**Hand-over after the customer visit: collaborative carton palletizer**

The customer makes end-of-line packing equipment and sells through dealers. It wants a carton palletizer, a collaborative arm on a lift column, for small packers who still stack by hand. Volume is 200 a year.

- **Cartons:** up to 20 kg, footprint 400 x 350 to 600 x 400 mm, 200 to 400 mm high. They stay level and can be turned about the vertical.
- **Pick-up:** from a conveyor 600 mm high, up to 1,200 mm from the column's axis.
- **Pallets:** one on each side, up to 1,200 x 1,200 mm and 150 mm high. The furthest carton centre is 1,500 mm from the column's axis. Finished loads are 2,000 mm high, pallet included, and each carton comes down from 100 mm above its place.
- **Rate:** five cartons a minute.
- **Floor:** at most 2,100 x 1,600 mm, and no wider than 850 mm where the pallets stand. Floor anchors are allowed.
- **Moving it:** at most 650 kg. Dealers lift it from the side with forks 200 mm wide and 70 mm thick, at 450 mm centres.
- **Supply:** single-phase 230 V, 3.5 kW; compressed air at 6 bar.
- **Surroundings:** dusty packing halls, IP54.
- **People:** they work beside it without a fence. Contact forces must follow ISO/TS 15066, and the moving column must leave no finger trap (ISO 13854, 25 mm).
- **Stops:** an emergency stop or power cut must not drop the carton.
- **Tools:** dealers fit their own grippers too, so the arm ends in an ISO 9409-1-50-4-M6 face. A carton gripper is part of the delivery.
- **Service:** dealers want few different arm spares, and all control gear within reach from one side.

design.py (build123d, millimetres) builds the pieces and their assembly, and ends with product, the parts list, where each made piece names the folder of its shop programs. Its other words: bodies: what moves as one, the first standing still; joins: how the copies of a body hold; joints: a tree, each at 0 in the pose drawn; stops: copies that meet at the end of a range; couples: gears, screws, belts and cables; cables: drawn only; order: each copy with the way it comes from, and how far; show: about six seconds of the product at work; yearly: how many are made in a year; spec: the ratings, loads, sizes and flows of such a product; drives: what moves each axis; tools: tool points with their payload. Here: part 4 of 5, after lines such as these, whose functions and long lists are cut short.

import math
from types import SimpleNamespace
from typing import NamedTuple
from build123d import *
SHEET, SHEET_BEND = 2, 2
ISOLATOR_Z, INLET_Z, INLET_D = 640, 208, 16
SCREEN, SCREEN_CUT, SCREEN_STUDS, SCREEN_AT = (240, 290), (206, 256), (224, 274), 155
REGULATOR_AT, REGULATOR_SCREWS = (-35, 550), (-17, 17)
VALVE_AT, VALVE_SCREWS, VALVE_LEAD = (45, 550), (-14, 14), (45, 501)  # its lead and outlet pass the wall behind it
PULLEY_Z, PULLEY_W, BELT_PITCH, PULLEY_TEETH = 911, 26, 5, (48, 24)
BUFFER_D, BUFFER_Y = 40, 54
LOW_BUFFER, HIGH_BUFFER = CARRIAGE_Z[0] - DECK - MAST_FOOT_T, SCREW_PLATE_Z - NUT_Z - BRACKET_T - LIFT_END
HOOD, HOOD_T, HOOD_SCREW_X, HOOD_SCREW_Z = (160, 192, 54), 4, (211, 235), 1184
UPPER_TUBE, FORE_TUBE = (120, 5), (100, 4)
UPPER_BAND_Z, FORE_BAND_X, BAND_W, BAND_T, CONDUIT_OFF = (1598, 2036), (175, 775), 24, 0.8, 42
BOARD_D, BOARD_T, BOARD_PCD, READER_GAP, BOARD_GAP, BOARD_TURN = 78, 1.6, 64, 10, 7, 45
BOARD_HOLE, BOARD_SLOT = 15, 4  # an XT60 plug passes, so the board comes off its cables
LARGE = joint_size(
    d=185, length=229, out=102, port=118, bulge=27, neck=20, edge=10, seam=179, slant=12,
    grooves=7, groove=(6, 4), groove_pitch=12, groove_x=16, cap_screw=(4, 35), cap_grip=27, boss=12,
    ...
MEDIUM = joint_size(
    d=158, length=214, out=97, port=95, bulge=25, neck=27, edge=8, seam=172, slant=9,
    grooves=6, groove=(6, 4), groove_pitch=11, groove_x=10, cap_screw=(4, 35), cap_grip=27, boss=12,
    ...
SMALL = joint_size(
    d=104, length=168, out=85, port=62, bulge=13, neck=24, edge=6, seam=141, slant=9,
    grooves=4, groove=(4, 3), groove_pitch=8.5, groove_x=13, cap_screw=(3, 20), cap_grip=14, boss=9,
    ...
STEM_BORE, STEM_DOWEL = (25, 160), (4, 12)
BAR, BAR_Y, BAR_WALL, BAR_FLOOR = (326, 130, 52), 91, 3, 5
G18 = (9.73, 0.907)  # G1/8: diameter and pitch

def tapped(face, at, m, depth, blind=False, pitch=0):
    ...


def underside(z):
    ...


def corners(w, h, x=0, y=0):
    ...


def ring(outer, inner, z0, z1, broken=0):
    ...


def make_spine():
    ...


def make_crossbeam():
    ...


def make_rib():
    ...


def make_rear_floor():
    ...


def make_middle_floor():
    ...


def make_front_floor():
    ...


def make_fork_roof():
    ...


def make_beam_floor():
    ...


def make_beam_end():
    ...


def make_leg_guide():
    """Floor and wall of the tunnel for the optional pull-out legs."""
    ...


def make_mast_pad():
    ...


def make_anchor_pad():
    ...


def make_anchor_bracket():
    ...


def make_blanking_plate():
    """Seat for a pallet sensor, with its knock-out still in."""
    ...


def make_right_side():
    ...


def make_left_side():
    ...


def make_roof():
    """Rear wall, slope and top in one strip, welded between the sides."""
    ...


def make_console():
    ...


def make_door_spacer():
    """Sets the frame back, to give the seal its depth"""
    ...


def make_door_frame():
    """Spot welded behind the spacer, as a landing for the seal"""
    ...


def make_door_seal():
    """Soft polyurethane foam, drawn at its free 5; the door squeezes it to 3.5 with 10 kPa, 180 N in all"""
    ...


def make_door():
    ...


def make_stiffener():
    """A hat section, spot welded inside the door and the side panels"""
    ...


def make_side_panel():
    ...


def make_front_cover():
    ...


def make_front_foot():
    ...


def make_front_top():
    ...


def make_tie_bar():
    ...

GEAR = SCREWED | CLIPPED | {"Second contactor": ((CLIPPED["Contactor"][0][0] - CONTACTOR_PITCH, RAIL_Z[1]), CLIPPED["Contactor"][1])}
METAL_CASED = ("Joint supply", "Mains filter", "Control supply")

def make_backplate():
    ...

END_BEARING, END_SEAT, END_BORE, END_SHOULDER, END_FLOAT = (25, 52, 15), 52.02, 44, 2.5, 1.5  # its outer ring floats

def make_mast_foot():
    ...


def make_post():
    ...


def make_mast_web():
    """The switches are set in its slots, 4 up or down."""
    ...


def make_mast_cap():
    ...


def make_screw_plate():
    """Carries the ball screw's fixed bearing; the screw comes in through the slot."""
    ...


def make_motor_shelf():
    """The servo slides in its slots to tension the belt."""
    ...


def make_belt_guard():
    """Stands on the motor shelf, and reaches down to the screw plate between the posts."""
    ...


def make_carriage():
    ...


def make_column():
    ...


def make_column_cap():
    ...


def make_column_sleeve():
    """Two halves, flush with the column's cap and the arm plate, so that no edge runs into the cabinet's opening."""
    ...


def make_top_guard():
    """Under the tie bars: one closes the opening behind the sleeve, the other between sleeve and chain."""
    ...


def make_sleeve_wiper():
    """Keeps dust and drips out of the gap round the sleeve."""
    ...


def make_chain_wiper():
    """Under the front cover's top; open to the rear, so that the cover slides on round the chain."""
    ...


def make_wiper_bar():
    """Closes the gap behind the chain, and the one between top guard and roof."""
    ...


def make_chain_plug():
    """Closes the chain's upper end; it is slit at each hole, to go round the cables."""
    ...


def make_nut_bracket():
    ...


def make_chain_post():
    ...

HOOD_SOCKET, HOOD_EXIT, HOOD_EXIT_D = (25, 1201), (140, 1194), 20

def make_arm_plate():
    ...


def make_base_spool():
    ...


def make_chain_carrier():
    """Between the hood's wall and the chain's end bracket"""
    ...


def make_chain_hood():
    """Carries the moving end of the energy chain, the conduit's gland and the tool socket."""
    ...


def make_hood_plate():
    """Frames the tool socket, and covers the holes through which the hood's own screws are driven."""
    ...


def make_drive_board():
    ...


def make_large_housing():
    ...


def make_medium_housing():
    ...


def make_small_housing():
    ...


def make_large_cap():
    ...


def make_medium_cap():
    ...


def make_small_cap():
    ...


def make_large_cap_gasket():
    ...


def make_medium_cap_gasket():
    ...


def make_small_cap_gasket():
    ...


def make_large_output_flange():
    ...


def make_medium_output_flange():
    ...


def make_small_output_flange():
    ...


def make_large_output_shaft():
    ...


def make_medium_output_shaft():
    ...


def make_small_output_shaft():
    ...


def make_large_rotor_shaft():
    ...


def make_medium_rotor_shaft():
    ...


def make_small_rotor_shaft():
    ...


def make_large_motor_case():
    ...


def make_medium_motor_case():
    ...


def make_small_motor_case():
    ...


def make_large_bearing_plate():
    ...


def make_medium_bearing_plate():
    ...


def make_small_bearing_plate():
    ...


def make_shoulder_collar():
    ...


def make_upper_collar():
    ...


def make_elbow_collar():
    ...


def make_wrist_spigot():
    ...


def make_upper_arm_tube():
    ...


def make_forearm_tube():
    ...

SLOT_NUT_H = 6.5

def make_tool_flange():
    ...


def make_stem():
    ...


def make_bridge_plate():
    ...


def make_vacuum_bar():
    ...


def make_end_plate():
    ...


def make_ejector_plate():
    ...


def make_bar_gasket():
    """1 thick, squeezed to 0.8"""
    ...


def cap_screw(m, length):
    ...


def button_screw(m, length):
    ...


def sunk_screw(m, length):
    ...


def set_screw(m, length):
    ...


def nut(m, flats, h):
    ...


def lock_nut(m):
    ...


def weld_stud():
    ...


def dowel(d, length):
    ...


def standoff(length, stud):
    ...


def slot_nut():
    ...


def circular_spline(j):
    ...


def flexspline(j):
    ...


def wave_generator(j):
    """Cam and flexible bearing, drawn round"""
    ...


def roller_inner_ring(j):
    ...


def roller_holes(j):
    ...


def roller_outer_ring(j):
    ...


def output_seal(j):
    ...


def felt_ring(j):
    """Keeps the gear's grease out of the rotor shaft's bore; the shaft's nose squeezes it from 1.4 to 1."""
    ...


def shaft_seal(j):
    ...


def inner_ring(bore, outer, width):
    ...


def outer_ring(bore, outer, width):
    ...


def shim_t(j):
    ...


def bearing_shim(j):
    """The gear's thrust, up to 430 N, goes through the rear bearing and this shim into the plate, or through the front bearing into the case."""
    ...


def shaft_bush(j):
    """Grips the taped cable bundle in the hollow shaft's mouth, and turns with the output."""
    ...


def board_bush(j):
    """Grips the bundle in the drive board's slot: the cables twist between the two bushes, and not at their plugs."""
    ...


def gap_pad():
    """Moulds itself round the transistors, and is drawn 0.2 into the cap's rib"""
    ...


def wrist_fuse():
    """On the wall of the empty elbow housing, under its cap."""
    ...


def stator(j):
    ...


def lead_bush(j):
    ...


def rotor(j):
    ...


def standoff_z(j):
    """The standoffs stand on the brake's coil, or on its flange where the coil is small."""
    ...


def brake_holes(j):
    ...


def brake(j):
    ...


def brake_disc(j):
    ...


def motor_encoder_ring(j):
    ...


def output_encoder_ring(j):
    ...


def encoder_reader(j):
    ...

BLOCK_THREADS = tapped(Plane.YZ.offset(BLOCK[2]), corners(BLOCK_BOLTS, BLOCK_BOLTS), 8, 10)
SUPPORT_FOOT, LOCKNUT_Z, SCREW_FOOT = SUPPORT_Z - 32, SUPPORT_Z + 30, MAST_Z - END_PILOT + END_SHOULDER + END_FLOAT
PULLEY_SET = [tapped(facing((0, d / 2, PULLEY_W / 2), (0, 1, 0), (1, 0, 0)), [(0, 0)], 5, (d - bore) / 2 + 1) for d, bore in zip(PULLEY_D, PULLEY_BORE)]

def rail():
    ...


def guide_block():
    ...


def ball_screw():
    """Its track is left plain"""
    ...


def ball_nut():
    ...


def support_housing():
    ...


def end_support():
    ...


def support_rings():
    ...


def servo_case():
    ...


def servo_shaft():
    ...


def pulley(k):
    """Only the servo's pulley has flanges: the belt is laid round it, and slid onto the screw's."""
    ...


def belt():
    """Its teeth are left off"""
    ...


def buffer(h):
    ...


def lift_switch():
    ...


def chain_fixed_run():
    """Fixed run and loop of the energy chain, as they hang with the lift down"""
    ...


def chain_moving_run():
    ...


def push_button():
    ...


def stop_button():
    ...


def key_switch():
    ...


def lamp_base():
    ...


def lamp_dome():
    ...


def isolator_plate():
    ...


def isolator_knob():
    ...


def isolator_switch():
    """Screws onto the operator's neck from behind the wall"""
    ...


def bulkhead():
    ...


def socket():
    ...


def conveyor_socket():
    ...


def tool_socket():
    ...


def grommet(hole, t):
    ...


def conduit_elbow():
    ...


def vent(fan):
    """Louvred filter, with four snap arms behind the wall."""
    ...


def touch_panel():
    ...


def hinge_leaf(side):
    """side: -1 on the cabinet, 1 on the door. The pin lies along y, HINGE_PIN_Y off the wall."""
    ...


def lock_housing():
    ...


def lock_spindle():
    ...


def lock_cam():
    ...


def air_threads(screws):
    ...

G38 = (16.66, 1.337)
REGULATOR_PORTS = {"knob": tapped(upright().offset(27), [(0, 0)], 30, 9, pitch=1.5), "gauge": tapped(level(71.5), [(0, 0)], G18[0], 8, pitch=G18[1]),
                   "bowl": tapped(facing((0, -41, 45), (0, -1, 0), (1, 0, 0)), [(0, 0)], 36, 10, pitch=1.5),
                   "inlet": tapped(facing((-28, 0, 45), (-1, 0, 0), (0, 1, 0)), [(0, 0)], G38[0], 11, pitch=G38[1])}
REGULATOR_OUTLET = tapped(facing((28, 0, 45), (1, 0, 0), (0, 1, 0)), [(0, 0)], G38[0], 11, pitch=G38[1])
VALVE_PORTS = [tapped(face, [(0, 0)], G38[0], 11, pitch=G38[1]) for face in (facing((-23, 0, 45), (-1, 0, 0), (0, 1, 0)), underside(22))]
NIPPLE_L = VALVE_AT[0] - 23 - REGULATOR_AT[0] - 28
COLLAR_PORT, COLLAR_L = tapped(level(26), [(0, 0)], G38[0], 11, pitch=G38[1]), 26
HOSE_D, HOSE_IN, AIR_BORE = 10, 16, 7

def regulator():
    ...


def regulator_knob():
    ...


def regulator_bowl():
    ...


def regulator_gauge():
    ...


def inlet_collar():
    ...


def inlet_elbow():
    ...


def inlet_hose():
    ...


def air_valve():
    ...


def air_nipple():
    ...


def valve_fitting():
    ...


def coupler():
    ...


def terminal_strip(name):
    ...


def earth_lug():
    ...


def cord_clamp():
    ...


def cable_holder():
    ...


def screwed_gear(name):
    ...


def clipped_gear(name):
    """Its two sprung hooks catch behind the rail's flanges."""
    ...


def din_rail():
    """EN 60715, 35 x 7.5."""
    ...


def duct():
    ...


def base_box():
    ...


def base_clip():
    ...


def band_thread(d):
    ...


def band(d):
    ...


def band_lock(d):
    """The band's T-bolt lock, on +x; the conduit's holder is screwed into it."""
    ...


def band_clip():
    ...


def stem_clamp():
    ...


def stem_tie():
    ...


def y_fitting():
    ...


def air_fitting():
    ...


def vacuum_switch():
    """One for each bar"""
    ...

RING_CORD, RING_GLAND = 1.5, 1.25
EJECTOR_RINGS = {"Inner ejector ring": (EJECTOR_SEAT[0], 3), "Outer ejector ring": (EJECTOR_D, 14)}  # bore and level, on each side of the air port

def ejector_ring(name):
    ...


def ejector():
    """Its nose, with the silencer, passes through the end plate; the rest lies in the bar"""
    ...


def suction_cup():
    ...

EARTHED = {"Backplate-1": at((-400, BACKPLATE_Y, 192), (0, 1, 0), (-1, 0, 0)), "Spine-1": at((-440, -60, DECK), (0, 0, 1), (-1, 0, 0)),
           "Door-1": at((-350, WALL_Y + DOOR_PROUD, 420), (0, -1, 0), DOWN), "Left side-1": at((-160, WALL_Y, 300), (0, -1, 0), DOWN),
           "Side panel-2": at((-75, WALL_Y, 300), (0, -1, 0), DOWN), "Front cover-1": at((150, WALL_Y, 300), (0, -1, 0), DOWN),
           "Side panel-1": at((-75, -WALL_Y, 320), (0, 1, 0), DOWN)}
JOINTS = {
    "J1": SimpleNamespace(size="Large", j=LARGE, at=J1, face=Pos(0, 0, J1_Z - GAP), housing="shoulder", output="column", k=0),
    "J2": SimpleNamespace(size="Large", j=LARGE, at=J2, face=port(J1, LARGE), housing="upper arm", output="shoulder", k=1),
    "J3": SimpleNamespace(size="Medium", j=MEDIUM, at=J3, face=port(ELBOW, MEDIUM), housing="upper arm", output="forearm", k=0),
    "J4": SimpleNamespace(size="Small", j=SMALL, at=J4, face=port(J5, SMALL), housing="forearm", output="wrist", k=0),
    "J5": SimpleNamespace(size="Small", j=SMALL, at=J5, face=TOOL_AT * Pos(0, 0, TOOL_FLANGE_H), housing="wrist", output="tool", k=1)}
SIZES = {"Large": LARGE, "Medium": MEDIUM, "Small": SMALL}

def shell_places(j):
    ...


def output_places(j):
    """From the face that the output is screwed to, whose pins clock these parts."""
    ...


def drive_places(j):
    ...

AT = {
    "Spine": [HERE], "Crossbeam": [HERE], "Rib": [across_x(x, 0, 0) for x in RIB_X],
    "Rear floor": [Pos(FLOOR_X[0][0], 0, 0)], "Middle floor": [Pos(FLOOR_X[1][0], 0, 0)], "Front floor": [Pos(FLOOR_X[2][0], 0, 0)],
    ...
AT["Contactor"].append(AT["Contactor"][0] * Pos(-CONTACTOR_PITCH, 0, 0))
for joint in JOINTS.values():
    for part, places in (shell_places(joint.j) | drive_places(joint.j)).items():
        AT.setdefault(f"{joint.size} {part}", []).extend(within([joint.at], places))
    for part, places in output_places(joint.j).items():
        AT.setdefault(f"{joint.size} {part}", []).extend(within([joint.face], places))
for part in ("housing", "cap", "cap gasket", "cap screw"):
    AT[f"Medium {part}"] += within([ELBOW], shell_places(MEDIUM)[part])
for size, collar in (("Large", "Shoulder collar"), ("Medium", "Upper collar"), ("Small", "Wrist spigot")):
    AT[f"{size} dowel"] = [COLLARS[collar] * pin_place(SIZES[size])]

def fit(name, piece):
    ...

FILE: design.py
SCREWS = {
    "Anchor screw": ("ISO4762", 10, 25), "Lock screw": ("ISO4762", 5, 8), "Backplate screw": ("ISO4762", 6, 10), "Mast bolt": ("ISO4762", 16, 45),
    "Guide rail screw": ("ISO4762", 8, 25), "Block screw": ("ISO4762", 8, 30), "Bracket screw": ("ISO4762", 10, 35),
    "Ball nut screw": ("ISO4762", 8, 30), "Support screw": ("ISO4762", 8, 30), "Servo screw": ("ISO4762", 6, 30),
    "Chain post screw": ("ISO4762", 6, 12), "Arm plate screw": ("ISO4762", 12, 50), "Spool screw": ("ISO4762", 10, 35),
    "Hood screw": ("ISO4762", 6, 12), "Base box screw": ("ISO4762", 4, 30), "Shoulder collar screw": ("ISO4762", 6, 16),
    "Upper collar screw": ("ISO4762", 5, 20), "Elbow collar screw": ("ISO4762", 5, 20), "Wrist spigot screw": ("ISO4762", 3, 16),
    "Stem screw": ("ISO4762", 6, 20), "Bridge screw": ("ISO4762", 6, 25), "Bar screw": ("ISO4762", 6, 30), "End plate screw": ("ISO4762", 5, 25),
    "Ejector screw": ("ISO4762", 4, 10), "End support screw": ("ISO4762", 6, 20), "Top guard screw": ("ISO7380", 5, 8), "Hood plate screw": ("ISO7380", 4, 6),
    "Blanking screw": ("ISO7380", 5, 8), "Tie screw": ("ISO7380", 5, 8), "Guard screw": ("ISO7380", 5, 10), "Foot screw": ("ISO7380", 6, 8),
    "Air unit screw": ("ISO7380", 4, 8), "Rail screw": ("ISO7380", 4, 6), "Switchgear screw": ("ISO7380", 4, 6), "Chain screw": ("ISO7380", 5, 10),
    "Carrier screw": ("ISO7380", 5, 16), "Base clip screw": ("ISO7380", 6, 10),
    "Hinge screw": ("ISO10642", 4, 16), "Door hinge screw": ("ISO10642", 4, 12), "Tube screw": ("ISO10642", 5, 10)}
BRIGHT_SCREWS = ("Anchor screw", "Blanking screw", "Foot screw", "Tie screw", "Arm plate screw", "Carrier screw", "Hood plate screw", "Hinge screw", "Door hinge screw",
                 "Stem screw", "Bar screw", "End plate screw")
PANEL_NUTS = {"Lock nut": (22, 27, 5, 1.5), "Button nut": (22, 27, 6, 1.5), "Lamp nut": (22, 27, 6, 1.5), "Bulkhead nut": (16, 20, 5, 1.5),
              "Sensor socket nut": (12, 15, 4, 1), "Socket nut": (20, 24, 5, 1.5), "Conduit elbow nut": (25, 29, 6, 1.5),
              "Lift switch nut": (12, 17, 4, 1)}  # thread, flats, height, pitch


def joint_screws(j):
    return {"output screw": (j.bolt, j.inner_bolt), "housing screw": (j.bolt, j.outer_bolt), "brake screw": (j.case_screw, 20),
            "board screw": (3, 6), "cap screw": j.cap_screw}


def screw(standard, m, length):
    return {"ISO4762": cap_screw, "ISO7380": button_screw, "ISO10642": sunk_screw}[standard](m, length)


if __name__ == "__main__":
    assembly = Compound(children=[
        *fit("Spine", make_spine()),  # Spine
        *fit("Crossbeam", make_crossbeam()),  # Crossbeam
        *fit("Rib", make_rib()),  # Rib
        *fit("Rear floor", make_rear_floor()),  # Rear floor
        *fit("Middle floor", make_middle_floor()),  # Middle floor
        *fit("Front floor", make_front_floor()),  # Front floor
        *fit("Fork roof", make_fork_roof()),  # Fork roof
        *fit("Beam floor", make_beam_floor()),  # Beam floor
        *fit("Beam end", make_beam_end()),  # Beam end
        *fit("Leg guide", make_leg_guide()),  # Leg guide
        *fit("Mast pad", make_mast_pad()),  # Mast pad
        *fit("Anchor pad", make_anchor_pad()),  # Anchor pad
        *fit("Anchor bracket", make_anchor_bracket()),  # Anchor bracket
        *fit("Blanking plate", make_blanking_plate()),  # Blanking plate
        *fit("Right side", make_right_side()),  # Right side
        *fit("Left side", make_left_side()),  # Left side
        *fit("Roof", make_roof()),  # Roof
        *fit("Console", make_console()),  # Console
        *fit("Door spacer", make_door_spacer()),  # Door spacer
        *fit("Door frame", make_door_frame()),  # Door frame
        *fit("Door seal", make_door_seal()),  # Door seal
        *fit("Door", make_door()),  # Door
        *fit("Stiffener", make_stiffener()),  # Stiffener
        *fit("Side panel", make_side_panel()),  # Side panel
        *fit("Front cover", make_front_cover()),  # Front cover
        *fit("Front foot", make_front_foot()),  # Front foot
        *fit("Front top", make_front_top()),  # Front top
        *fit("Tie bar", make_tie_bar()),  # Tie bar
        *fit("Backplate", make_backplate()),  # Backplate
        *fit("Mast foot", make_mast_foot()),  # Mast foot
        *fit("Post", make_post()),  # Post
        *fit("Mast web", make_mast_web()),  # Mast web
        *fit("Mast cap", make_mast_cap()),  # Mast cap
        *fit("Screw plate", make_screw_plate()),  # Screw plate
        *fit("Motor shelf", make_motor_shelf()),  # Motor shelf
        *fit("Belt guard", make_belt_guard()),  # Belt guard
        *fit("Carriage", make_carriage()),  # Carriage
        *fit("Column", make_column()),  # Column
        *fit("Column cap", make_column_cap()),  # Column cap
        *fit("Column sleeve", make_column_sleeve()),  # Column sleeve
        *fit("Top guard", make_top_guard()),  # Top guard
        *fit("Sleeve wiper", make_sleeve_wiper()),  # Sleeve wiper
        *fit("Chain wiper", make_chain_wiper()),  # Chain wiper
        *fit("Wiper bar", make_wiper_bar()),  # Wiper bar
        *fit("Chain plug", make_chain_plug()),  # Chain plug
        *fit("Nut bracket", make_nut_bracket()),  # Nut bracket
        *fit("Chain post", make_chain_post()),  # Chain post
        *fit("Arm plate", make_arm_plate()),  # Arm plate
        *fit("Base spool", make_base_spool()),  # Base spool
        *fit("Chain carrier", make_chain_carrier()),  # Chain carrier
        *fit("Chain hood", make_chain_hood()),  # Chain hood
        *fit("Hood plate", make_hood_plate()),  # Hood plate

        *fit("Drive board", make_drive_board()),  # Drive board
        *fit("Gap pad", gap_pad()),  # Gap pad
        *fit("Wrist fuse", wrist_fuse()),  # Wrist fuse
        *fit("Shoulder collar", make_shoulder_collar()),  # Shoulder collar
        *fit("Upper collar", make_upper_collar()),  # Upper collar
        *fit("Elbow collar", make_elbow_collar()),  # Elbow collar
        *fit("Wrist spigot", make_wrist_spigot()),  # Wrist spigot
        *fit("Upper arm tube", make_upper_arm_tube()),  # Upper arm tube
        *fit("Forearm tube", make_forearm_tube()),  # Forearm tube
        *fit("Tool flange", make_tool_flange()),  # Tool flange
        *fit("Stem", make_stem()),  # Stem
        *fit("Bridge plate", make_bridge_plate()),  # Bridge plate
        *fit("Vacuum bar", make_vacuum_bar()),  # Vacuum bar
        *fit("End plate", make_end_plate()),  # End plate
        *fit("Ejector plate", make_ejector_plate()),  # Ejector plate
        *fit("Bar gasket", make_bar_gasket()),  # Bar gasket
        *fit("Large housing", make_large_housing()),  # Large housing
        *fit("Large cap", make_large_cap()),  # Large cap
        *fit("Large cap gasket", make_large_cap_gasket()),  # Large cap gasket
        *fit("Large output flange", make_large_output_flange()),  # Large output flange
        *fit("Large output shaft", make_large_output_shaft()),  # Large output shaft
        *fit("Large rotor shaft", make_large_rotor_shaft()),  # Large rotor shaft
        *fit("Large motor case", make_large_motor_case()),  # Large motor case
        *fit("Large bearing plate", make_large_bearing_plate()),  # Large bearing plate
        *fit("Large output seal", output_seal(LARGE)),  # Large output seal
        *fit("Large felt ring", felt_ring(LARGE)),  # Large felt ring
        *fit("Large circular spline", circular_spline(LARGE)),  # Large circular spline
        *fit("Large flexspline", flexspline(LARGE)),  # Large flexspline
        *fit("Large wave generator", wave_generator(LARGE)),  # Large wave generator
        *fit("Large roller inner ring", roller_inner_ring(LARGE)),  # Large roller inner ring
        *fit("Large roller outer ring", roller_outer_ring(LARGE)),  # Large roller outer ring
        *fit("Large shaft seal", shaft_seal(LARGE)),  # Large shaft seal
        *fit("Large bearing shim", bearing_shim(LARGE)),  # Large bearing shim
        *fit("Large steady inner ring", inner_ring(*LARGE.steady)),  # Large steady inner ring
        *fit("Large steady outer ring", outer_ring(*LARGE.steady)),  # Large steady outer ring
        *fit("Large drive pin", dowel(*LARGE.pin)),  # Large drive pin
        *fit("Large stack pin", dowel(*LARGE.pin)),  # Large stack pin
        *fit("Large shaft bush", shaft_bush(LARGE)),  # Large shaft bush
        *fit("Large board bush", board_bush(LARGE)),  # Large board bush
        *fit("Large stator", stator(LARGE)),  # Large stator
        *fit("Large lead bush", lead_bush(LARGE)),  # Large lead bush
        *fit("Large rotor", rotor(LARGE)),  # Large rotor
        *fit("Large brake", brake(LARGE)),  # Large brake
        *fit("Large brake disc", brake_disc(LARGE)),  # Large brake disc
        *fit("Large motor encoder ring", motor_encoder_ring(LARGE)),  # Large motor encoder ring
        *fit("Large output encoder ring", output_encoder_ring(LARGE)),  # Large output encoder ring
        *fit("Large encoder reader", encoder_reader(LARGE)),  # Large encoder reader
        *fit("Large bearing inner ring", inner_ring(*LARGE.bearing)),  # Large bearing inner ring
        *fit("Large bearing outer ring", outer_ring(*LARGE.bearing)),  # Large bearing outer ring
        *fit("Large dowel", dowel(*LARGE.dowel)),  # Large dowel
        *fit("Large reader standoff", standoff(LARGE.reader_z - standoff_z(LARGE), 4)),  # Large reader standoff
        *fit("Large board standoff", standoff(BOARD_GAP, 6)),  # Large board standoff
        *fit("Large output screw", cap_screw(*joint_screws(LARGE)["output screw"])),  # Large output screw
        *fit("Large housing screw", cap_screw(*joint_screws(LARGE)["housing screw"])),  # Large housing screw
        *fit("Large brake screw", cap_screw(*joint_screws(LARGE)["brake screw"])),  # Large brake screw
        *fit("Large board screw", cap_screw(*joint_screws(LARGE)["board screw"])),  # Large board screw
        *fit("Large cap screw", cap_screw(*joint_screws(LARGE)["cap screw"])),  # Large cap screw
        *fit("Medium housing", make_medium_housing()),  # Medium housing
        *fit("Medium cap", make_medium_cap()),  # Medium cap
        *fit("Medium cap gasket", make_medium_cap_gasket()),  # Medium cap gasket
        *fit("Medium output flange", make_medium_output_flange()),  # Medium output flange
        *fit("Medium output shaft", make_medium_output_shaft()),  # Medium output shaft
        *fit("Medium rotor shaft", make_medium_rotor_shaft()),  # Medium rotor shaft
        *fit("Medium motor case", make_medium_motor_case()),  # Medium motor case
        *fit("Medium bearing plate", make_medium_bearing_plate()),  # Medium bearing plate
        *fit("Medium output seal", output_seal(MEDIUM)),  # Medium output seal
        *fit("Medium felt ring", felt_ring(MEDIUM)),  # Medium felt ring
        *fit("Medium circular spline", circular_spline(MEDIUM)),  # Medium circular spline
        *fit("Medium flexspline", flexspline(MEDIUM)),  # Medium flexspline
        *fit("Medium wave generator", wave_generator(MEDIUM)),  # Medium wave generator
        *fit("Medium roller inner ring", roller_inner_ring(MEDIUM)),  # Medium roller inner ring
        *fit("Medium roller outer ring", roller_outer_ring(MEDIUM)),  # Medium roller outer ring
        *fit("Medium shaft seal", shaft_seal(MEDIUM)),  # Medium shaft seal
        *fit("Medium bearing shim", bearing_shim(MEDIUM)),  # Medium bearing shim
        *fit("Medium steady inner ring", inner_ring(*MEDIUM.steady)),  # Medium steady inner ring
        *fit("Medium steady outer ring", outer_ring(*MEDIUM.steady)),  # Medium steady outer ring
        *fit("Medium drive pin", dowel(*MEDIUM.pin)),  # Medium drive pin
        *fit("Medium stack pin", dowel(*MEDIUM.pin)),  # Medium stack pin
        *fit("Medium shaft bush", shaft_bush(MEDIUM)),  # Medium shaft bush
        *fit("Medium board bush", board_bush(MEDIUM)),  # Medium board bush
        *fit("Medium stator", stator(MEDIUM)),  # Medium stator
        *fit("Medium lead bush", lead_bush(MEDIUM)),  # Medium lead bush
        *fit("Medium rotor", rotor(MEDIUM)),  # Medium rotor
        *fit("Medium brake", brake(MEDIUM)),  # Medium brake
        *fit("Medium brake disc", brake_disc(MEDIUM)),  # Medium brake disc
        *fit("Medium motor encoder ring", motor_encoder_ring(MEDIUM)),  # Medium motor encoder ring
        *fit("Medium output encoder ring", output_encoder_ring(MEDIUM)),  # Medium output encoder ring
        *fit("Medium encoder reader", encoder_reader(MEDIUM)),  # Medium encoder reader
        *fit("Medium bearing inner ring", inner_ring(*MEDIUM.bearing)),  # Medium bearing inner ring
        *fit("Medium bearing outer ring", outer_ring(*MEDIUM.bearing)),  # Medium bearing outer ring
        *fit("Medium dowel", dowel(*MEDIUM.dowel)),  # Medium dowel
        *fit("Medium reader standoff", standoff(MEDIUM.reader_z - standoff_z(MEDIUM), 4)),  # Medium reader standoff
        *fit("Medium board standoff", standoff(BOARD_GAP, 6)),  # Medium board standoff
        *fit("Medium output screw", cap_screw(*joint_screws(MEDIUM)["output screw"])),  # Medium output screw
        *fit("Medium housing screw", cap_screw(*joint_screws(MEDIUM)["housing screw"])),  # Medium housing screw
        *fit("Medium brake screw", cap_screw(*joint_screws(MEDIUM)["brake screw"])),  # Medium brake screw
        *fit("Medium board screw", cap_screw(*joint_screws(MEDIUM)["board screw"])),  # Medium board screw
        *fit("Medium cap screw", cap_screw(*joint_screws(MEDIUM)["cap screw"])),  # Medium cap screw
        *fit("Small housing", make_small_housing()),  # Small housing
        *fit("Small cap", make_small_cap()),  # Small cap
        *fit("Small cap gasket", make_small_cap_gasket()),  # Small cap gasket
        *fit("Small output flange", make_small_output_flange()),  # Small output flange
        *fit("Small output shaft", make_small_output_shaft()),  # Small output shaft
        *fit("Small rotor shaft", make_small_rotor_shaft()),  # Small rotor shaft
        *fit("Small motor case", make_small_motor_case()),  # Small motor case
        *fit("Small bearing plate", make_small_bearing_plate()),  # Small bearing plate
        *fit("Small output seal", output_seal(SMALL)),  # Small output seal
        *fit("Small felt ring", felt_ring(SMALL)),  # Small felt ring
        *fit("Small circular spline", circular_spline(SMALL)),  # Small circular spline
        *fit("Small flexspline", flexspline(SMALL)),  # Small flexspline
        *fit("Small wave generator", wave_generator(SMALL)),  # Small wave generator
        *fit("Small roller inner ring", roller_inner_ring(SMALL)),  # Small roller inner ring
        *fit("Small roller outer ring", roller_outer_ring(SMALL)),  # Small roller outer ring
        *fit("Small shaft seal", shaft_seal(SMALL)),  # Small shaft seal
        *fit("Small bearing shim", bearing_shim(SMALL)),  # Small bearing shim
        *fit("Small steady inner ring", inner_ring(*SMALL.steady)),  # Small steady inner ring
        *fit("Small steady outer ring", outer_ring(*SMALL.steady)),  # Small steady outer ring
        *fit("Small drive pin", dowel(*SMALL.pin)),  # Small drive pin
        *fit("Small stack pin", dowel(*SMALL.pin)),  # Small stack pin
        *fit("Small shaft bush", shaft_bush(SMALL)),  # Small shaft bush
        *fit("Small board bush", board_bush(SMALL)),  # Small board bush
        *fit("Small stator", stator(SMALL)),  # Small stator
        *fit("Small lead bush", lead_bush(SMALL)),  # Small lead bush
        *fit("Small rotor", rotor(SMALL)),  # Small rotor
        *fit("Small brake", brake(SMALL)),  # Small brake
        *fit("Small brake disc", brake_disc(SMALL)),  # Small brake disc
        *fit("Small motor encoder ring", motor_encoder_ring(SMALL)),  # Small motor encoder ring
        *fit("Small output encoder ring", output_encoder_ring(SMALL)),  # Small output encoder ring
        *fit("Small encoder reader", encoder_reader(SMALL)),  # Small encoder reader
        *fit("Small bearing inner ring", inner_ring(*SMALL.bearing)),  # Small bearing inner ring
        *fit("Small bearing outer ring", outer_ring(*SMALL.bearing)),  # Small bearing outer ring
        *fit("Small dowel", dowel(*SMALL.dowel)),  # Small dowel
        *fit("Small reader standoff", standoff(SMALL.reader_z - standoff_z(SMALL), 4)),  # Small reader standoff
        *fit("Small board standoff", standoff(BOARD_GAP, 6)),  # Small board standoff
        *fit("Small output screw", cap_screw(*joint_screws(SMALL)["output screw"])),  # Small output screw
        *fit("Small housing screw", cap_screw(*joint_screws(SMALL)["housing screw"])),  # Small housing screw
        *fit("Small brake screw", cap_screw(*joint_screws(SMALL)["brake screw"])),  # Small brake screw
        *fit("Small board screw", cap_screw(*joint_screws(SMALL)["board screw"])),  # Small board screw
        *fit("Small cap screw", cap_screw(*joint_screws(SMALL)["cap screw"])),  # Small cap screw
        *fit("Cabinet hinge leaf", hinge_leaf(-1)),  # Cabinet hinge leaf
        *fit("Door hinge leaf", hinge_leaf(1)),  # Door hinge leaf
        *fit("Hinge nut", lock_nut(4)),  # Hinge nut
        *fit("Lock housing", lock_housing()),  # Lock housing
        *fit("Lock spindle", lock_spindle()),  # Lock spindle
        *fit("Lock cam", lock_cam()),  # Lock cam
        *fit("Filter fan", vent(True)),  # Filter fan
        *fit("Filter vent", vent(False)),  # Filter vent
        *fit("Grommet", grommet(INLET_D, SHEET)),  # Grommet
        *fit("Hood grommet", grommet(HOOD_EXIT_D, HOOD_T)),  # Hood grommet
        *fit("Cable holder", cable_holder()),  # Cable holder
        *fit("Weld stud", weld_stud()),  # Weld stud
        *fit("Stud nut", lock_nut(6)),  # Stud nut
        *fit("Cord clamp", cord_clamp()),  # Cord clamp
        *fit("Servo nut", lock_nut(6)),  # Servo nut
        *fit("Servo washer", ring(12, 6.4, 0, 1.6)),  # Servo washer
        *fit("Block washer", ring(13.5, 8.7, 0, 2.5)),  # Block washer
        *fit("Air nipple", air_nipple()),  # Air nipple
        *fit("Valve fitting", valve_fitting()),  # Valve fitting
        *fit("Inner ejector ring", ejector_ring("Inner ejector ring")),  # Inner ejector ring
        *fit("Outer ejector ring", ejector_ring("Outer ejector ring")),  # Outer ejector ring
        *fit("Earth lug", earth_lug()),  # Earth lug
        *fit("Earth washer", ring(11, 6.4, 0, 0.7)),  # Earth washer
        *fit("Isolator plate", isolator_plate()),  # Isolator plate
        *fit("Isolator knob", isolator_knob()),  # Isolator knob
        *fit("Isolator switch", isolator_switch()),  # Isolator switch
        *fit("Touch panel", touch_panel()),  # Touch panel
        *fit("Touch panel nut", nut(4, 7, 3.2)),  # Touch panel nut
        *fit("Stop button", stop_button()),  # Stop button
        *fit("Push button", push_button()),  # Push button
        *fit("Key switch", key_switch()),  # Key switch
        *fit("Lamp base", lamp_base()),  # Lamp base
        *fit("Lamp dome", lamp_dome()),  # Lamp dome
        *fit("Regulator", regulator()),  # Regulator
        *fit("Regulator knob", regulator_knob()),  # Regulator knob
        *fit("Regulator bowl", regulator_bowl()),  # Regulator bowl
        *fit("Regulator gauge", regulator_gauge()),  # Regulator gauge
        *fit("Inlet collar", inlet_collar()),  # Inlet collar
        *fit("Inlet elbow", inlet_elbow()),  # Inlet elbow
        *fit("Inlet hose", inlet_hose()),  # Inlet hose
        *fit("Air valve", air_valve()),  # Air valve
        *fit("Air coupler", coupler()),  # Air coupler
        *fit("Bulkhead", bulkhead()),  # Bulkhead
        *fit("Sensor socket", socket()),  # Sensor socket
        *fit("Conveyor socket", conveyor_socket()),  # Conveyor socket
        *fit("Tool socket", tool_socket()),  # Tool socket
        *fit("Mounting rail", din_rail()),  # Mounting rail
        *fit("Wire duct", duct()),  # Wire duct
        *fit("Guide rail", rail()),  # Guide rail
        *fit("Guide block", guide_block()),  # Guide block
        *fit("Ball screw", ball_screw()),  # Ball screw
        *fit("Ball nut", ball_nut()),  # Ball nut
        *fit("End support", end_support()),  # End support
        *fit("End support washer", ring(12, 6.4, 0, 1.6)),  # End support washer
        *fit("End bearing inner ring", inner_ring(*END_BEARING)),  # End bearing inner ring
        *fit("End bearing outer ring", outer_ring(*END_BEARING)),  # End bearing outer ring
        *fit("Support housing", support_housing()),  # Support housing
        *fit("Support rings", support_rings()),  # Support rings
        *fit("Support locknut", ring(43, 25, 0, 15, 1)),  # Support locknut
        *fit("Servo case", servo_case()),  # Servo case
        *fit("Servo shaft", servo_shaft()),  # Servo shaft
        *fit("Screw pulley", pulley(0)),  # Screw pulley
        *fit("Servo pulley", pulley(1)),  # Servo pulley
        *fit("Belt", belt()),  # Belt
        *fit("Pulley set screw", set_screw(5, 6)),  # Pulley set screw
        *fit("Low buffer", buffer(LOW_BUFFER)),  # Low buffer
        *fit("High buffer", buffer(HIGH_BUFFER)),  # High buffer
        *fit("Lift switch", lift_switch()),  # Lift switch
        *fit("Chain fixed run", chain_fixed_run()),  # Chain fixed run
        *fit("Chain moving run", chain_moving_run()),  # Chain moving run
        *fit("Spool dowel", dowel(6, 16)),  # Spool dowel
        *fit("Conduit elbow", conduit_elbow()),  # Conduit elbow
        *fit("Base box", base_box()),  # Base box
        *fit("Base clip", base_clip()),  # Base clip
        *fit("Upper arm band", band(UPPER_TUBE[0])),  # Upper arm band
        *fit("Forearm band", band(FORE_TUBE[0])),  # Forearm band
        *fit("Upper band lock", band_lock(UPPER_TUBE[0])),  # Upper band lock
        *fit("Forearm band lock", band_lock(FORE_TUBE[0])),  # Forearm band lock
        *fit("Band clip", band_clip()),  # Band clip
        *fit("Tool dowel", dowel(6, 16)),  # Tool dowel
        *fit("Stem dowel", dowel(*STEM_DOWEL)),  # Stem dowel
        *fit("Slot nut", slot_nut()),  # Slot nut
        *fit("Suction cup", suction_cup()),  # Suction cup
        *fit("Ejector", ejector()),  # Ejector
        *fit("Air fitting", air_fitting()),  # Air fitting
        *fit("Vacuum switch", vacuum_switch()),  # Vacuum switch
        *fit("Stem clamp", stem_clamp()),  # Stem clamp
        *fit("Stem tie", stem_tie()),  # Stem tie
        *fit("Y fitting", y_fitting()),  # Y fitting
        *fit("Joint supply", screwed_gear("Joint supply")),  # Joint supply
        *fit("Lift drive", screwed_gear("Lift drive")),  # Lift drive
        *fit("Braking resistor", screwed_gear("Braking resistor")),  # Braking resistor
        *fit("Mains filter", screwed_gear("Mains filter")),  # Mains filter
        *fit("Controller", screwed_gear("Controller")),  # Controller
        *fit("Breaker", clipped_gear("Breaker")),  # Breaker
        *fit("Arm breaker", clipped_gear("Arm breaker")),  # Arm breaker
        *fit("Contactor", clipped_gear("Contactor")),  # Contactor
        *fit("Safety relay", clipped_gear("Safety relay")),  # Safety relay
        *fit("Control supply", clipped_gear("Control supply")),  # Control supply
        *fit("PLC", clipped_gear("PLC")),  # PLC
        *fit("Terminal row", clipped_gear("Terminal row")),  # Terminal row
        *fit("Joint supply terminals", terminal_strip("Joint supply")),  # Joint supply terminals
        *fit("Mains filter terminals", terminal_strip("Mains filter")),  # Mains filter terminals
        *fit("Control supply terminals", terminal_strip("Control supply")),  # Control supply terminals
        *fit("Lock nut", nut(*PANEL_NUTS["Lock nut"][:3])),  # Lock nut
        *fit("Button nut", nut(*PANEL_NUTS["Button nut"][:3])),  # Button nut
        *fit("Lamp nut", nut(*PANEL_NUTS["Lamp nut"][:3])),  # Lamp nut
        *fit("Bulkhead nut", nut(*PANEL_NUTS["Bulkhead nut"][:3])),  # Bulkhead nut
        *fit("Sensor socket nut", nut(*PANEL_NUTS["Sensor socket nut"][:3])),  # Sensor socket nut
        *fit("Socket nut", nut(*PANEL_NUTS["Socket nut"][:3])),  # Socket nut
        *fit("Conduit elbow nut", nut(*PANEL_NUTS["Conduit elbow nut"][:3])),  # Conduit elbow nut
        *fit("Lift switch nut", nut(*PANEL_NUTS["Lift switch nut"][:3])),  # Lift switch nut
        *fit("Hood plate screw", screw(*SCREWS["Hood plate screw"])),  # Hood plate screw
        *fit("Anchor screw", screw(*SCREWS["Anchor screw"])),  # Anchor screw
        *fit("Lock screw", screw(*SCREWS["Lock screw"])),  # Lock screw
        *fit("Backplate screw", screw(*SCREWS["Backplate screw"])),  # Backplate screw
        *fit("Mast bolt", screw(*SCREWS["Mast bolt"])),  # Mast bolt
        *fit("Guide rail screw", screw(*SCREWS["Guide rail screw"])),  # Guide rail screw
        *fit("Block screw", screw(*SCREWS["Block screw"])),  # Block screw
        *fit("Bracket screw", screw(*SCREWS["Bracket screw"])),  # Bracket screw
        *fit("Ball nut screw", screw(*SCREWS["Ball nut screw"])),  # Ball nut screw
        *fit("Support screw", screw(*SCREWS["Support screw"])),  # Support screw
        *fit("Servo screw", screw(*SCREWS["Servo screw"])),  # Servo screw
        *fit("Chain post screw", screw(*SCREWS["Chain post screw"])),  # Chain post screw
        *fit("Arm plate screw", screw(*SCREWS["Arm plate screw"])),  # Arm plate screw
        *fit("Spool screw", screw(*SCREWS["Spool screw"])),  # Spool screw
        *fit("Hood screw", screw(*SCREWS["Hood screw"])),  # Hood screw
        *fit("Base box screw", screw(*SCREWS["Base box screw"])),  # Base box screw
        *fit("Shoulder collar screw", screw(*SCREWS["Shoulder collar screw"])),  # Shoulder collar screw
        *fit("Upper collar screw", screw(*SCREWS["Upper collar screw"])),  # Upper collar screw
        *fit("Elbow collar screw", screw(*SCREWS["Elbow collar screw"])),  # Elbow collar screw
        *fit("Wrist spigot screw", screw(*SCREWS["Wrist spigot screw"])),  # Wrist spigot screw
        *fit("Stem screw", screw(*SCREWS["Stem screw"])),  # Stem screw
        *fit("Bridge screw", screw(*SCREWS["Bridge screw"])),  # Bridge screw
        *fit("Bar screw", screw(*SCREWS["Bar screw"])),  # Bar screw
        *fit("End plate screw", screw(*SCREWS["End plate screw"])),  # End plate screw
        *fit("Ejector screw", screw(*SCREWS["Ejector screw"])),  # Ejector screw
        *fit("Blanking screw", screw(*SCREWS["Blanking screw"])),  # Blanking screw
        *fit("Tie screw", screw(*SCREWS["Tie screw"])),  # Tie screw
        *fit("Guard screw", screw(*SCREWS["Guard screw"])),  # Guard screw
        *fit("Top guard screw", screw(*SCREWS["Top guard screw"])),  # Top guard screw
        *fit("End support screw", screw(*SCREWS["End support screw"])),  # End support screw
        *fit("Foot screw", screw(*SCREWS["Foot screw"])),  # Foot screw
        *fit("Air unit screw", screw(*SCREWS["Air unit screw"])),  # Air unit screw
        *fit("Rail screw", screw(*SCREWS["Rail screw"])),  # Rail screw
        *fit("Switchgear screw", screw(*SCREWS["Switchgear screw"])),  # Switchgear screw
        *fit("Chain screw", screw(*SCREWS["Chain screw"])),  # Chain screw
        *fit("Carrier screw", screw(*SCREWS["Carrier screw"])),  # Carrier screw
        *fit("Base clip screw", screw(*SCREWS["Base clip screw"])),  # Base clip screw
        *fit("Hinge screw", screw(*SCREWS["Hinge screw"])),  # Hinge screw
        *fit("Door hinge screw", screw(*SCREWS["Door hinge screw"])),  # Door hinge screw
        *fit("Tube screw", screw(*SCREWS["Tube screw"])),  # Tube screw
    ])


# ================================================================ the product
def every(*pieces):
    return [f"{name}-{k + 1}" for name in pieces for k in range(len(AT[name]))]


def some(piece, *numbers):
    return [f"{piece}-{k}" for k in numbers]


def of(joint, *parts):
    """The copies of some parts that belong to one joint."""
    count = {part: len(places) for part, places in (shell_places(joint.j) | drive_places(joint.j) | output_places(joint.j)).items()}
    return [f"{joint.size} {part}-{joint.k * count[part] + k + 1}" for part in parts for k in range(count[part])]


def earth_parts(sheet):
    return [f"{part}-{list(EARTHED).index(sheet) + 1}" for part in ("Weld stud", "Earth washer", "Earth lug", "Stud nut")]


def xyz(v):
    return [round(c, 4) + 0 for c in tuple(v)]


def point(frame, *local):
    return xyz((frame * Pos(*local)).position)


def way(frame, *local):
    return xyz((frame * Pos(*(local or (0, 0, 1)))).position - frame.position)


def made(material, finish, *names):
    return {name: {"folder": name.lower().replace(" ", "_"), "material": material, "finish": finish} for name in names}


def bought(name, finish, grams, material="steel", threads=(), **more):
    return {"bought": name, "finish": finish, "material": material, "grams": grams, **({"threads": list(threads)} if threads else {}), **more}


def thread(d, pitch, z0, z1, male=True, x=0, y=0):
    return {"male": male, "d": d, "pitch": pitch, "from": [x, y, z0], "to": [x, y, z1]}


def threads_of(*patterns):
    return [{"male": False, "d": h.d, "pitch": h.pitch, "from": point(place, 0, 0, 0), "to": point(place, 0, 0, -h.depth)} for h in patterns for place in h.places()]


def spigot_thread(name):
    return thread(REGULATOR_PORTS[name].d, REGULATOR_PORTS[name].pitch, 0, 1 - REGULATOR_PORTS[name].depth)


S235, DC01, ALLOY = "mild steel S235", "steel DC01", "aluminium 6061-T6"
BLACK, WHITE, SILVER, SATIN_BLACK, BLUE = "#35363a paint", "#ecebe6 paint", "#b4b9bb paint", "#1f2022 paint", "#0a6fc2 plastic"
PIECES = {
    **made(S235, BLACK, "Spine", "Crossbeam", "Rib", "Rear floor", "Middle floor", "Front floor", "Fork roof", "Beam floor", "Beam end", "Leg guide",
           "Mast pad", "Anchor pad", "Anchor bracket", "Blanking plate", "Mast foot", "Post", "Mast web", "Mast cap", "Screw plate", "Motor shelf",
           "Chain post", "Chain hood"),
    **made(S235, "#9da1a5 paint", "Carriage", "Column", "Column cap"), **made(S235, "zinc steel", "Nut bracket", "Tie bar"),
    **made(DC01, "#9da1a5 paint", "Column sleeve"), **made(DC01, BLACK, "Hood plate"), **made("aluminium 5052-H32", "aluminium", "Top guard"), **made("rubber NBR", "black rubber", "Sleeve wiper", "Chain wiper", "Wiper bar"),
    **made(DC01, WHITE, "Right side", "Left side", "Roof", "Door spacer", "Door frame", "Door", "Stiffener", "Side panel", "Front cover", "Front foot", "Front top"),
    **made("galvanised steel DX51D", "zinc steel", "Backplate", "Belt guard"), **made("aluminium 5052-H32", SATIN_BLACK, "Console"),
    **made("foam", "black rubber", "Door seal", "Chain plug"), **made("rubber NBR", "black rubber", "Bar gasket"), **made("FR4", "green plastic", "Drive board"),
    **made(ALLOY, SILVER, "Arm plate", "Base spool"), **made(ALLOY, "aluminium", "Tool flange", "Stem", "Bridge plate", "Wrist spigot", "Chain carrier"),
    **made(ALLOY, SATIN_BLACK, "Shoulder collar", "Upper collar", "Elbow collar", "Upper arm tube", "Forearm tube"),
    **made("acetal (POM)", "#3c3d42 plastic", "End plate"), **made(ALLOY, "#3c3d42 paint", "Ejector plate"), **made("aluminium 6063-T6", "aluminium", "Vacuum bar"),
    **{name: {"bought": f"{standard} M{m}x{length}", **({"finish": "zinc steel"} if name in BRIGHT_SCREWS else {})} for name, (standard, m, length) in SCREWS.items()},
    **{name: bought(f"panel nut M{m}x{pitch}", "nickel", round((0.87 * flats ** 2 - 0.79 * m ** 2) * h * 0.0085, 1), "brass", [thread(m, pitch, 0, h, False)]) for name, (m, flats, h, pitch) in PANEL_NUTS.items()},
    "Hinge nut": {"bought": "ISO10511 M4"}, "Stud nut": {"bought": "ISO7040 M6"}, "Servo nut": {"bought": "ISO7040 M6"},
    "Servo washer": {"bought": "ISO7089 M6"}, "Touch panel nut": {"bought": "ISO4032 M4"}, "Pulley set screw": {"bought": "ISO4026 M5x6"},
    "Spool dowel": {"bought": "ISO2338 6x16"}, "Tool dowel": {"bought": "ISO2338 6x16"}, "Stem dowel": {"bought": "ISO2338 %dx%d" % STEM_DOWEL},
    "Cabinet hinge leaf": bought("butt hinge 50 x 50", "chrome", 30, "zinc"), "Door hinge leaf": bought("butt hinge 50 x 50", "chrome", 26, "zinc"),
    "Lock housing": bought("quarter-turn lock with detent", "chrome", 35, "zinc", [thread(22, 1.5, 0, -18)]),
    "Lock spindle": bought("quarter-turn lock with detent", "chrome", 22, "zinc", threads_of(tapped(underside(-21), [(0, 0)], 5, 10))),
    "Lock cam": bought("cranked lock cam 60 x 32, ramped", "zinc steel", 50),
    "Filter fan": bought("filter fan 149, 24 V 7 W, IP54", "#d5d7d6 plastic", 520, "ABS"), "Filter vent": bought("exit filter 149, IP54", "#e3e4e2 plastic", 160, "ABS"),
    "Grommet": bought("cable grommet 16", "black rubber", 2, "rubber"), "Hood grommet": bought("cable grommet 20", "black rubber", 2, "rubber"),
    "Cable holder": bought("adhesive cable clamp 80 x 20", "white plastic", 6, "PA6"),
    "Weld stud": bought("earth weld stud M6 x 12, flange 13", "copper", 3.5, threads=[thread(6, 1, 1, 12)]),
    "Cord clamp": bought("cushioned P-clip for a 10 mm cord", "zinc steel", 8), "Block washer": bought("wedge lock washer M8", "zinc steel", 1.5),
    "Earth lug": bought("crimp ring lug M6, 2.5 mm2", "tin", 2, "copper"), "Earth washer": bought("serrated lock washer M6", "zinc steel", 0.4),
    "Isolator plate": bought("isolator operator 64 x 64", "#d2a73a plastic", 30, "PA6", [thread(22, 1.5, -2, -12)]),
    "Isolator knob": bought("isolator operator 64 x 64", "#b5402c plastic", 35, "PA6"),
    "Isolator switch": bought("isolator 2-pole 230 V 32 A", "grey plastic", 150, "PA6", [thread(22, 1.5, 0, -11, False)]),
    "Touch panel": bought("touch panel 12.1 inch, 24 V 15 W", "#3a414d plastic", 2100, "PC", [thread(4, 0.7, -6, -14, True, x, y) for x, y in corners(*SCREEN_STUDS)]),
    "Stop button": bought("emergency stop button 22 mm, 2 NC, 24 V", "#c0281e plastic", 70, "PA6", [thread(22, 1.5, 0, -18)]),
    "Push button": bought("push button 22 mm, 1 NO, 24 V", "stainless steel", 40, "PA6", [thread(22, 1.5, 0, -18)]),
    "Key switch": bought("key switch 22 mm, 24 V", "stainless steel", 60, "PA6", [thread(22, 1.5, 0, -18)]),
    "Lamp base": bought("dome lamp 46, LED 24 V 1 W", "black plastic", 45, "PC", [thread(22, 1.5, 0, -14)]),
    "Lamp dome": bought("dome lamp 46, LED 24 V 1 W", "#dfe0e8 plastic", 15, "PC"),
    "Regulator": bought("filter-regulator G3/8, 10 bar", "#b9bab5 paint", 380, "aluminium", threads_of(air_threads(REGULATOR_SCREWS), REGULATOR_OUTLET, *REGULATOR_PORTS.values())),
    "Regulator knob": bought("regulator bonnet with knob", "black plastic", 50, "PA6", [spigot_thread("knob")]),
    "Regulator bowl": bought("filter bowl with drain", "#c9c4ae plastic", 70, "PC", [spigot_thread("bowl")]),
    "Regulator gauge": bought("square pressure gauge G1/8, 10 bar", "#2f5f9e plastic", 10, "PC", [spigot_thread("gauge")]),
    "Inlet collar": bought("hand slide valve G3/8", "#1697d0 plastic", 40, "aluminium", [spigot_thread("inlet"), *threads_of(COLLAR_PORT)]),
    "Inlet elbow": bought("push-in elbow G3/8, 10 mm tube", "white plastic", 24, "PA6", [{"male": True, "d": G38[0], "pitch": G38[1], "from": [-54, 0, 45], "to": [-44, 0, 45]}]),
    "Inlet hose": bought("polyurethane air tube 10 x 7", "#1697d0 plastic", 8, "TPU", tube=HOSE_D),
    "Air valve": bought("bistable 3/2 solenoid valve G3/8, 24 V 3 W, with pressure switch", "#27497c paint", 420, "aluminium", threads_of(air_threads(VALVE_SCREWS), *VALVE_PORTS)),
    "Air nipple": bought("hexagon nipple G3/8", "nickel", 70, "brass", [thread(*G38, 0, -10), thread(*G38, NIPPLE_L, NIPPLE_L + 10)]),
    "Valve fitting": bought("push-in fitting G3/8, 10 mm tube", "nickel", 30, "brass", [thread(*G38, 0, -10)]),
    "Air coupler": bought("quick coupler for 10 mm tube", "chrome", 90),
    "Bulkhead": bought("bulkhead air coupler M16, 10 mm tube", "nickel", 60, "brass", [thread(16, 1.5, 0, -14)]),
    "Sensor socket": bought("M12 panel socket, 4-pole, 24 V 4 A", "nickel", 14, "brass", [thread(12, 1, 0, -12)]),
    "Conveyor socket": bought("round panel connector M20, 8-pole, 24 V 5 A", "chrome", 70, "zinc", [thread(20, 1.5, 0, -12)]),
    "Tool socket": bought("covered I/O socket M20, 24 V 4 A", "#d8d5c6 plastic", 25, "PA6", [thread(20, 1.5, 0, -10)]),
    "Mounting rail": bought("top-hat rail 35 x 7.5 x 440", "zinc steel", 150), "Wire duct": bought("slotted wire duct 40 x 60 x 440", "grey plastic", 110, "PVC"),
    "Joint supply": bought("power supply 230 V to 48 V 62 A, 3000 W, short-circuit proof", "aluminium", 4000, "aluminium"),
    "Lift drive": bought("servo drive 230 V 1 kW, 18 A peak, EtherCAT, with STO, brake output and built-in 50 ohm 100 W braking resistor", "dark grey plastic", 1600, "PC"),
    "Braking resistor": bought("braking resistor 1.2 ohm 200 W, 2400 W for 2 s, with its 54 V 50 A chopper", "aluminium", 550, "aluminium"), "Mains filter": bought("mains filter 250 V 20 A", "zinc steel", 450),
    "Controller": bought("motion controller, EtherCAT and CAN FD, 24 V 30 W", "#2b2e33 paint", 1200, "aluminium"),
    "Breaker": bought("circuit breaker 2-pole 230 V C20", "white plastic", 220, "PA6"), "Contactor": bought("contactor 230 V 25 A, coil 24 V", "grey plastic", 480, "PA6"),
    "Safety relay": bought("safety relay, 2 channels, 2 instant and 6 delayed contacts, 24 V", "yellow plastic", 380, "PA6"),
    "Arm breaker": bought("DC circuit breaker 2-pole 72 V C32", "white plastic", 220, "PA6"),
    "Control supply": bought("power supply 230 V to 24 V 10 A", "aluminium", 1000, "aluminium"), "PLC": bought("PLC 16 inputs 16 outputs, 24 V", "dark grey plastic", 520, "PC"),
    "Terminal row": bought("row of terminal blocks with earth terminals and 4 A fuse terminals, 76 A", "grey plastic", 600, "PA6"),
    "Guide rail": bought("linear guide HGH30CA, rail 936", "steel", 4170), "Guide block": bought("linear guide HGH30CA, rail 936", "steel", 880, threads=threads_of(BLOCK_THREADS)),
    "Ball screw": bought("ball screw 32 x 10", "steel", 4300, threads=[thread(25, 1.5, PULLEY_Z, LOCKNUT_Z - 1)]), "Ball nut": bought("ball screw 32 x 10", "steel", 950),
    "End bearing inner ring": {"bought": "BEARING 6205"}, "End bearing outer ring": {"bought": "BEARING 6205"},
    "Support housing": bought("fixed bearing unit FK25, paired angular-contact bearings", "blackened steel", 950),
    "Support rings": bought("fixed bearing unit FK25, paired angular-contact bearings", "steel", 330),
    "End support": bought("floating bearing housing FF25", "blackened steel", 470), "End support washer": {"bought": "ISO7089 M6"},

    "Support locknut": bought("precision locknut M25x1.5", "blackened steel", 110, threads=[thread(25, 1.5, 0, 15, False)]),
    "Servo case": bought("servo motor 80 frame, 230 V 1 kW, 3.2 N m, brake and absolute encoder", "black paint", 3000, "aluminium"),
    "Servo shaft": bought("servo motor 80 frame, 230 V 1 kW, 3.2 N m, brake and absolute encoder", "steel", 900),
    "Screw pulley": bought("toothed pulley HTD 5M, 48 teeth, keyed, without flanges", "aluminium", 290, "aluminium", threads_of(PULLEY_SET[0])),
    "Servo pulley": bought("toothed pulley HTD 5M, 24 teeth, keyed", "steel", 150, threads=threads_of(PULLEY_SET[1])),
    "Belt": bought("toothed belt HTD 540-5M-20", "black rubber", 40, "rubber"),
    "Low buffer": bought(f"polyurethane buffer {BUFFER_D} x {LOW_BUFFER}, 90 Shore A, 1100 N/mm, stud M8", "black rubber", 80, "TPU", [thread(8, 1.25, 0, -16)]),
    "High buffer": bought(f"polyurethane buffer {BUFFER_D} x {HIGH_BUFFER}, 90 Shore A, 1000 N/mm, stud M8", "black rubber", 100, "TPU", [thread(8, 1.25, 0, -16)]),
    "Lift switch": bought("inductive switch M12, 4 mm range, 24 V PNP", "nickel", 28, "brass", [thread(12, 1, -2, -60)]),
    "Chain fixed run": bought("enclosed energy chain 25 x 84, R48", "black plastic", 700, "PA6"),
    "Chain moving run": bought("enclosed energy chain 25 x 84, R48", "black plastic", 1300, "PA6"),
    "Conduit elbow": bought("conduit elbow M25, 90 degrees", "black plastic", 40, "PA6", [thread(25, 1.5, 0, -11)]),
    "Base box": bought("keyed hybrid connector in its box, 48 V 70 A and bus", "#a9aaa6 paint", 210, "aluminium"),
    "Base clip": bought("conduit clip 21", "stainless steel", 35, "stainless steel"),
    "Upper arm band": bought("T-bolt band clamp 120", "stainless steel", 58, "stainless steel", flexible=True),
    "Upper band lock": bought("T-bolt band clamp 120", "stainless steel", 70, "stainless steel", threads_of(band_thread(UPPER_TUBE[0]))),
    "Forearm band": bought("T-bolt band clamp 100", "stainless steel", 48, "stainless steel", flexible=True),
    "Forearm band lock": bought("T-bolt band clamp 100", "stainless steel", 70, "stainless steel", threads_of(band_thread(FORE_TUBE[0]))),
    "Band clip": bought("conduit holder 21, stud M6", "#3a3b3d plastic", 14, "PA6", [{"male": True, "d": 6, "pitch": 1, "from": [14 - CONDUIT_OFF, 0, 0], "to": [7 - CONDUIT_OFF, 0, 0]}]),
    "Slot nut": bought("slot nut M6", "zinc steel", 10, threads=threads_of(tapped(Plane.XY, [(0, 0)], 6, SLOT_NUT_H))),
    "Suction cup": bought("bellows cup 40 with check-valve nipple G1/8", BLUE, 20, "silicone", [thread(*G18, 0, BAR_FLOOR)]),
    "Ejector": bought("multi-stage vacuum ejector with silencer, 6 bar, 110 L/min", "dark grey plastic", 90, "PA6"),
    **{name: {"bought": f"ORING {d - 2 * RING_CORD:g}x{RING_CORD}"} for name, (d, z) in EJECTOR_RINGS.items()},
    "Vacuum switch": bought("miniature vacuum switch M5, 24 V PNP", "nickel", 6, "brass", [thread(5, 0.8, 0, -4.5)]),
    "Gap pad": bought("thermal gap pad 8 x 20 x 3, 6 W/mK", "#6f8fb5 rubber", 1.5, "silicone"),
    "Wrist fuse": bought("fuse holder with through terminal and adhesive base, blade fuse 58 V 15 A", "black plastic", 18, "PA6"),
    "Air fitting": bought("push-in fitting G1/8, 8 mm tube", "nickel", 12, "brass", [thread(*G18, 0, -7)]),
    "Stem clamp": bought("double rubber clamp 38 and 21 with tie", "black rubber", 35, "rubber"), "Stem tie": bought("double rubber clamp 38 and 21 with tie", "#c9ccd6 plastic", 2, "PA6"),
    "Y fitting": bought("push-in Y fitting, 10 to 2 x 8", "white plastic", 35, "PA6")}
PIECES |= {f"{name} terminals": bought(PIECES[name]["bought"], "#4f9a5a plastic", GEAR[name][1][0] // 3, "PA6") for name in METAL_CASED}
for name in ("Shoulder collar screw", "Upper collar screw"):
    PIECES[name]["finish"] = "blackened steel"

# Catalogue data of each size of joint: gear size, motor, brake, rotor bearing; then grams
CATALOGUE = {"Large": (40, "115 x 40, 48 V 1 kW, 6.2 N m", 9, "6908", (1000, 620, 700, 1250, 1550, 1600, 580, 900, 110)),
             "Medium": (32, "94 x 38, 48 V 750 W, 3.8 N m", 5, "6808", (520, 330, 330, 680, 900, 1040, 340, 620, 33)),
             "Small": (20, "60 x 26, 48 V 400 W, 0.9 N m", 1.2, "6805", (125, 85, 75, 200, 250, 290, 90, 230, 22))}
for size, j in SIZES.items():
    gear_size, motor, holds, bearing, grams = CATALOGUE[size]
    gear, roller = f"strain wave reducer, hat component set, size {gear_size}", f"crossed roller bearing {j.pitch_d + 4} x {j.ring_d} x {j.roller_w}, sealed"
    motor, stopper = f"frameless motor {motor}", f"spring-applied brake {holds} N m, 48 V"
    ball = [{"bought": f"BEARING {bearing}"}] * 2 if j is SMALL else [bought(f"ball bearing {bearing}-2RS", "steel", round(grams[8] * share)) for share in (0.35, 0.65)]
    PIECES |= made("aluminium A356", SILVER, f"{size} housing", f"{size} cap") | made("rubber NBR", "grey rubber", f"{size} cap gasket")
    PIECES |= made(ALLOY, "aluminium", f"{size} motor case", f"{size} bearing plate") | made("aluminium 7075-T6", "aluminium", f"{size} output flange")
    PIECES |= made("alloy steel 42CrMo4", "steel", f"{size} rotor shaft") | made("stainless steel 304", "stainless steel", f"{size} output shaft")
    PIECES |= {f"{size} {part}": entry for part, entry in {
        **{part: {"bought": "ISO4762 M%dx%d" % screw_size} for part, screw_size in joint_screws(j).items()},
        "dowel": {"bought": "ISO2338 %dx%d" % j.dowel}, "drive pin": {"bought": "ISO2338 %dx%d" % j.pin}, "stack pin": {"bought": "ISO2338 %dx%d" % j.pin},
        **{f"steady {part} ring": bought("thin-section ball bearing %d x %d x %d" % j.steady, "steel", j.steady[1] / 10) for part in ("inner", "outer")},
        "shaft bush": bought(f"split cable bush {j.tube[1]} x {j.bundle}", "black rubber", j.tube[1] // 8, "rubber"),
        "board bush": bought(f"split cable grommet {BOARD_HOLE} x {BOARD_HOLE + BOARD_SLOT}, bore {j.bundle}", "black rubber", 1, "rubber"),
        "circular spline": bought(gear, "steel", grams[0]), "flexspline": bought(gear, "steel", grams[1] // 2), "wave generator": bought(gear, "steel", grams[2]),
        "roller inner ring": bought(roller, "steel", grams[3]), "roller outer ring": bought(roller, "steel", grams[4], threads=threads_of(roller_holes(j))),
        "stator": bought(motor, "copper", grams[5]), "rotor": bought(motor, "nickel", grams[6]),
        "brake": bought(stopper, "blackened steel", grams[7], threads=threads_of(brake_holes(j))), "brake disc": bought(stopper, "brown plastic", grams[7] // 8),
        "bearing inner ring": ball[0], "bearing outer ring": ball[1],
        "output seal": bought(f"rotary lip seal for a {j.ring_d} bore, NBR", "black rubber", j.ring_d // 35, "rubber NBR"),
        "shaft seal": bought("radial shaft seal %d x %d x %d, FKM" % j.seal, "brown rubber", j.seal[2] + 3, "rubber FKM"),
        "felt ring": bought(f"felt ring {j.tube[0]} x {j.nose} x 1.4", "grey felt", 0.2, "felt"),
        "lead bush": bought(f"silicone sleeve {j.lead_hole} x {j.lead_hole - 2}", "white rubber", 0.2, "silicone"),
        "bearing shim": bought(f"shim ring {j.bearing_d - 6} x {j.bearing_d} x {shim_t(j):.1f}, picked to size", "steel", j.bearing_d // 11),
        "motor encoder ring": bought(f"absolute magnetic encoder ring {j.disc_d}, 17 bit", "dark grey plastic", j.disc_d // 2, "aluminium"),
        "output encoder ring": bought(f"absolute magnetic encoder ring {j.nose + 4}, 19 bit", "dark grey plastic", j.nose // 5, "aluminium"),
        "encoder reader": bought("encoder board with two read heads, 3.3 V", "green plastic", 14, "FR4"),
        **{part: bought(f"hexagon standoff M3 x {length:g}", "brass", round(length / 7, 1), "brass", [thread(3, 0.5, 0, -stud), thread(3, 0.5, length, length - 6, False)])
           for part, length, stud in (("reader standoff", j.reader_z - standoff_z(j), 4), ("board standoff", BOARD_GAP, 6))}}.items()}

# ---------------------------------------------------------------- bodies
BODIES = {
    "frame": [],
    "column": every("Guide block", "Carriage", "Block washer", "Block screw", "Bracket screw", "Column", "Column cap", "Column sleeve", "Nut bracket", "Ball nut", "Ball nut screw",
                    "Chain moving run", "Chain plug", "Arm plate", "Arm plate screw", "Base spool", "Spool screw", "Spool dowel", "Chain hood", "Hood screw", "Hood plate", "Hood plate screw",
                    "Conduit elbow", "Conduit elbow nut",
                    "Base box", "Base box screw", "Base clip", "Base clip screw", "Tool socket", "Hood grommet", "Chain carrier", "Carrier screw") + some("Socket nut", 2),
    "shoulder": [],
    "upper arm": every("Shoulder collar", "Shoulder collar screw", "Upper arm tube", "Upper collar", "Upper collar screw", "Upper arm band", "Upper band lock")
    + some("Tube screw", *range(1, 9)) + some("Band clip", 1, 2) + every("Large dowel", "Medium dowel"),
    "forearm": every("Elbow collar", "Elbow collar screw", "Forearm tube", "Wrist spigot", "Wrist spigot screw", "Forearm band", "Forearm band lock")
    + some("Tube screw", *range(9, 17))
    + some("Band clip", 3, 4) + some("Medium cap screw", 5, 6, 7, 8) + ["Medium housing-2", "Medium cap-2", "Medium cap gasket-2", "Small dowel-1", "Wrist fuse-1"],
    "wrist": [],
    "tool": every("Tool flange", "Tool dowel", "Stem", "Stem screw", "Bridge plate", "Bridge screw", "Bar screw", "Slot nut", "Vacuum bar", "Suction cup", "End plate",
                  "Ejector plate", "Bar gasket", "End plate screw", "Ejector", *EJECTOR_RINGS, "Ejector screw", "Air fitting", "Vacuum switch", "Stem dowel",
                  "Stem clamp", "Stem tie", "Y fitting"),
    "lift screw": every("Ball screw", "End bearing inner ring", "Support rings", "Support locknut", "Screw pulley") + some("Pulley set screw", 1),
    "lift motor": every("Servo shaft", "Servo pulley") + some("Pulley set screw", 2),
    "door": every("Door", "Door hinge leaf", "Door hinge screw", "Lock housing", "Lock nut") + some("Stiffener", 1, 2) + some("Hinge nut", 5, 6, 7, 8) + earth_parts("Door-1"),
    **{lock: [f"{part}-{k}" for part in ("Lock spindle", "Lock cam", "Lock screw")] for k, lock in ((1, "lower lock"), (2, "upper lock"))}}
for k, (name, joint) in enumerate(JOINTS.items()):
    BODIES[joint.output] += of(joint, *output_places(joint.j), "output shaft", "output seal", "felt ring", "shaft bush", "roller inner ring", "output screw",
                               "steady inner ring", "output encoder ring")
    BODIES[joint.housing] += of(joint, *shell_places(joint.j), "roller outer ring", "flexspline", "motor case", "stator", "lead bush", "shaft seal", "bearing outer ring", "bearing shim",
                                "stack pin", "bearing plate", "brake", "brake screw", "reader standoff", "encoder reader", "board standoff", "board screw", "board bush")
    BODIES[joint.housing] += some("Drive board", k + 1) + some("Gap pad", k + 1)
    BODIES[f"{name} rotor"] = of(joint, "rotor shaft", "rotor", "wave generator", "bearing inner ring", "steady outer ring", "brake disc", "motor encoder ring")


# ---------------------------------------------------------------- joins
def joined(how, to, *pieces):
    return [[copy, to, how] for copy in every(*pieces)]


def paired(how, first, second):
    return [[a, b, how] for a, b in zip(first, second)]
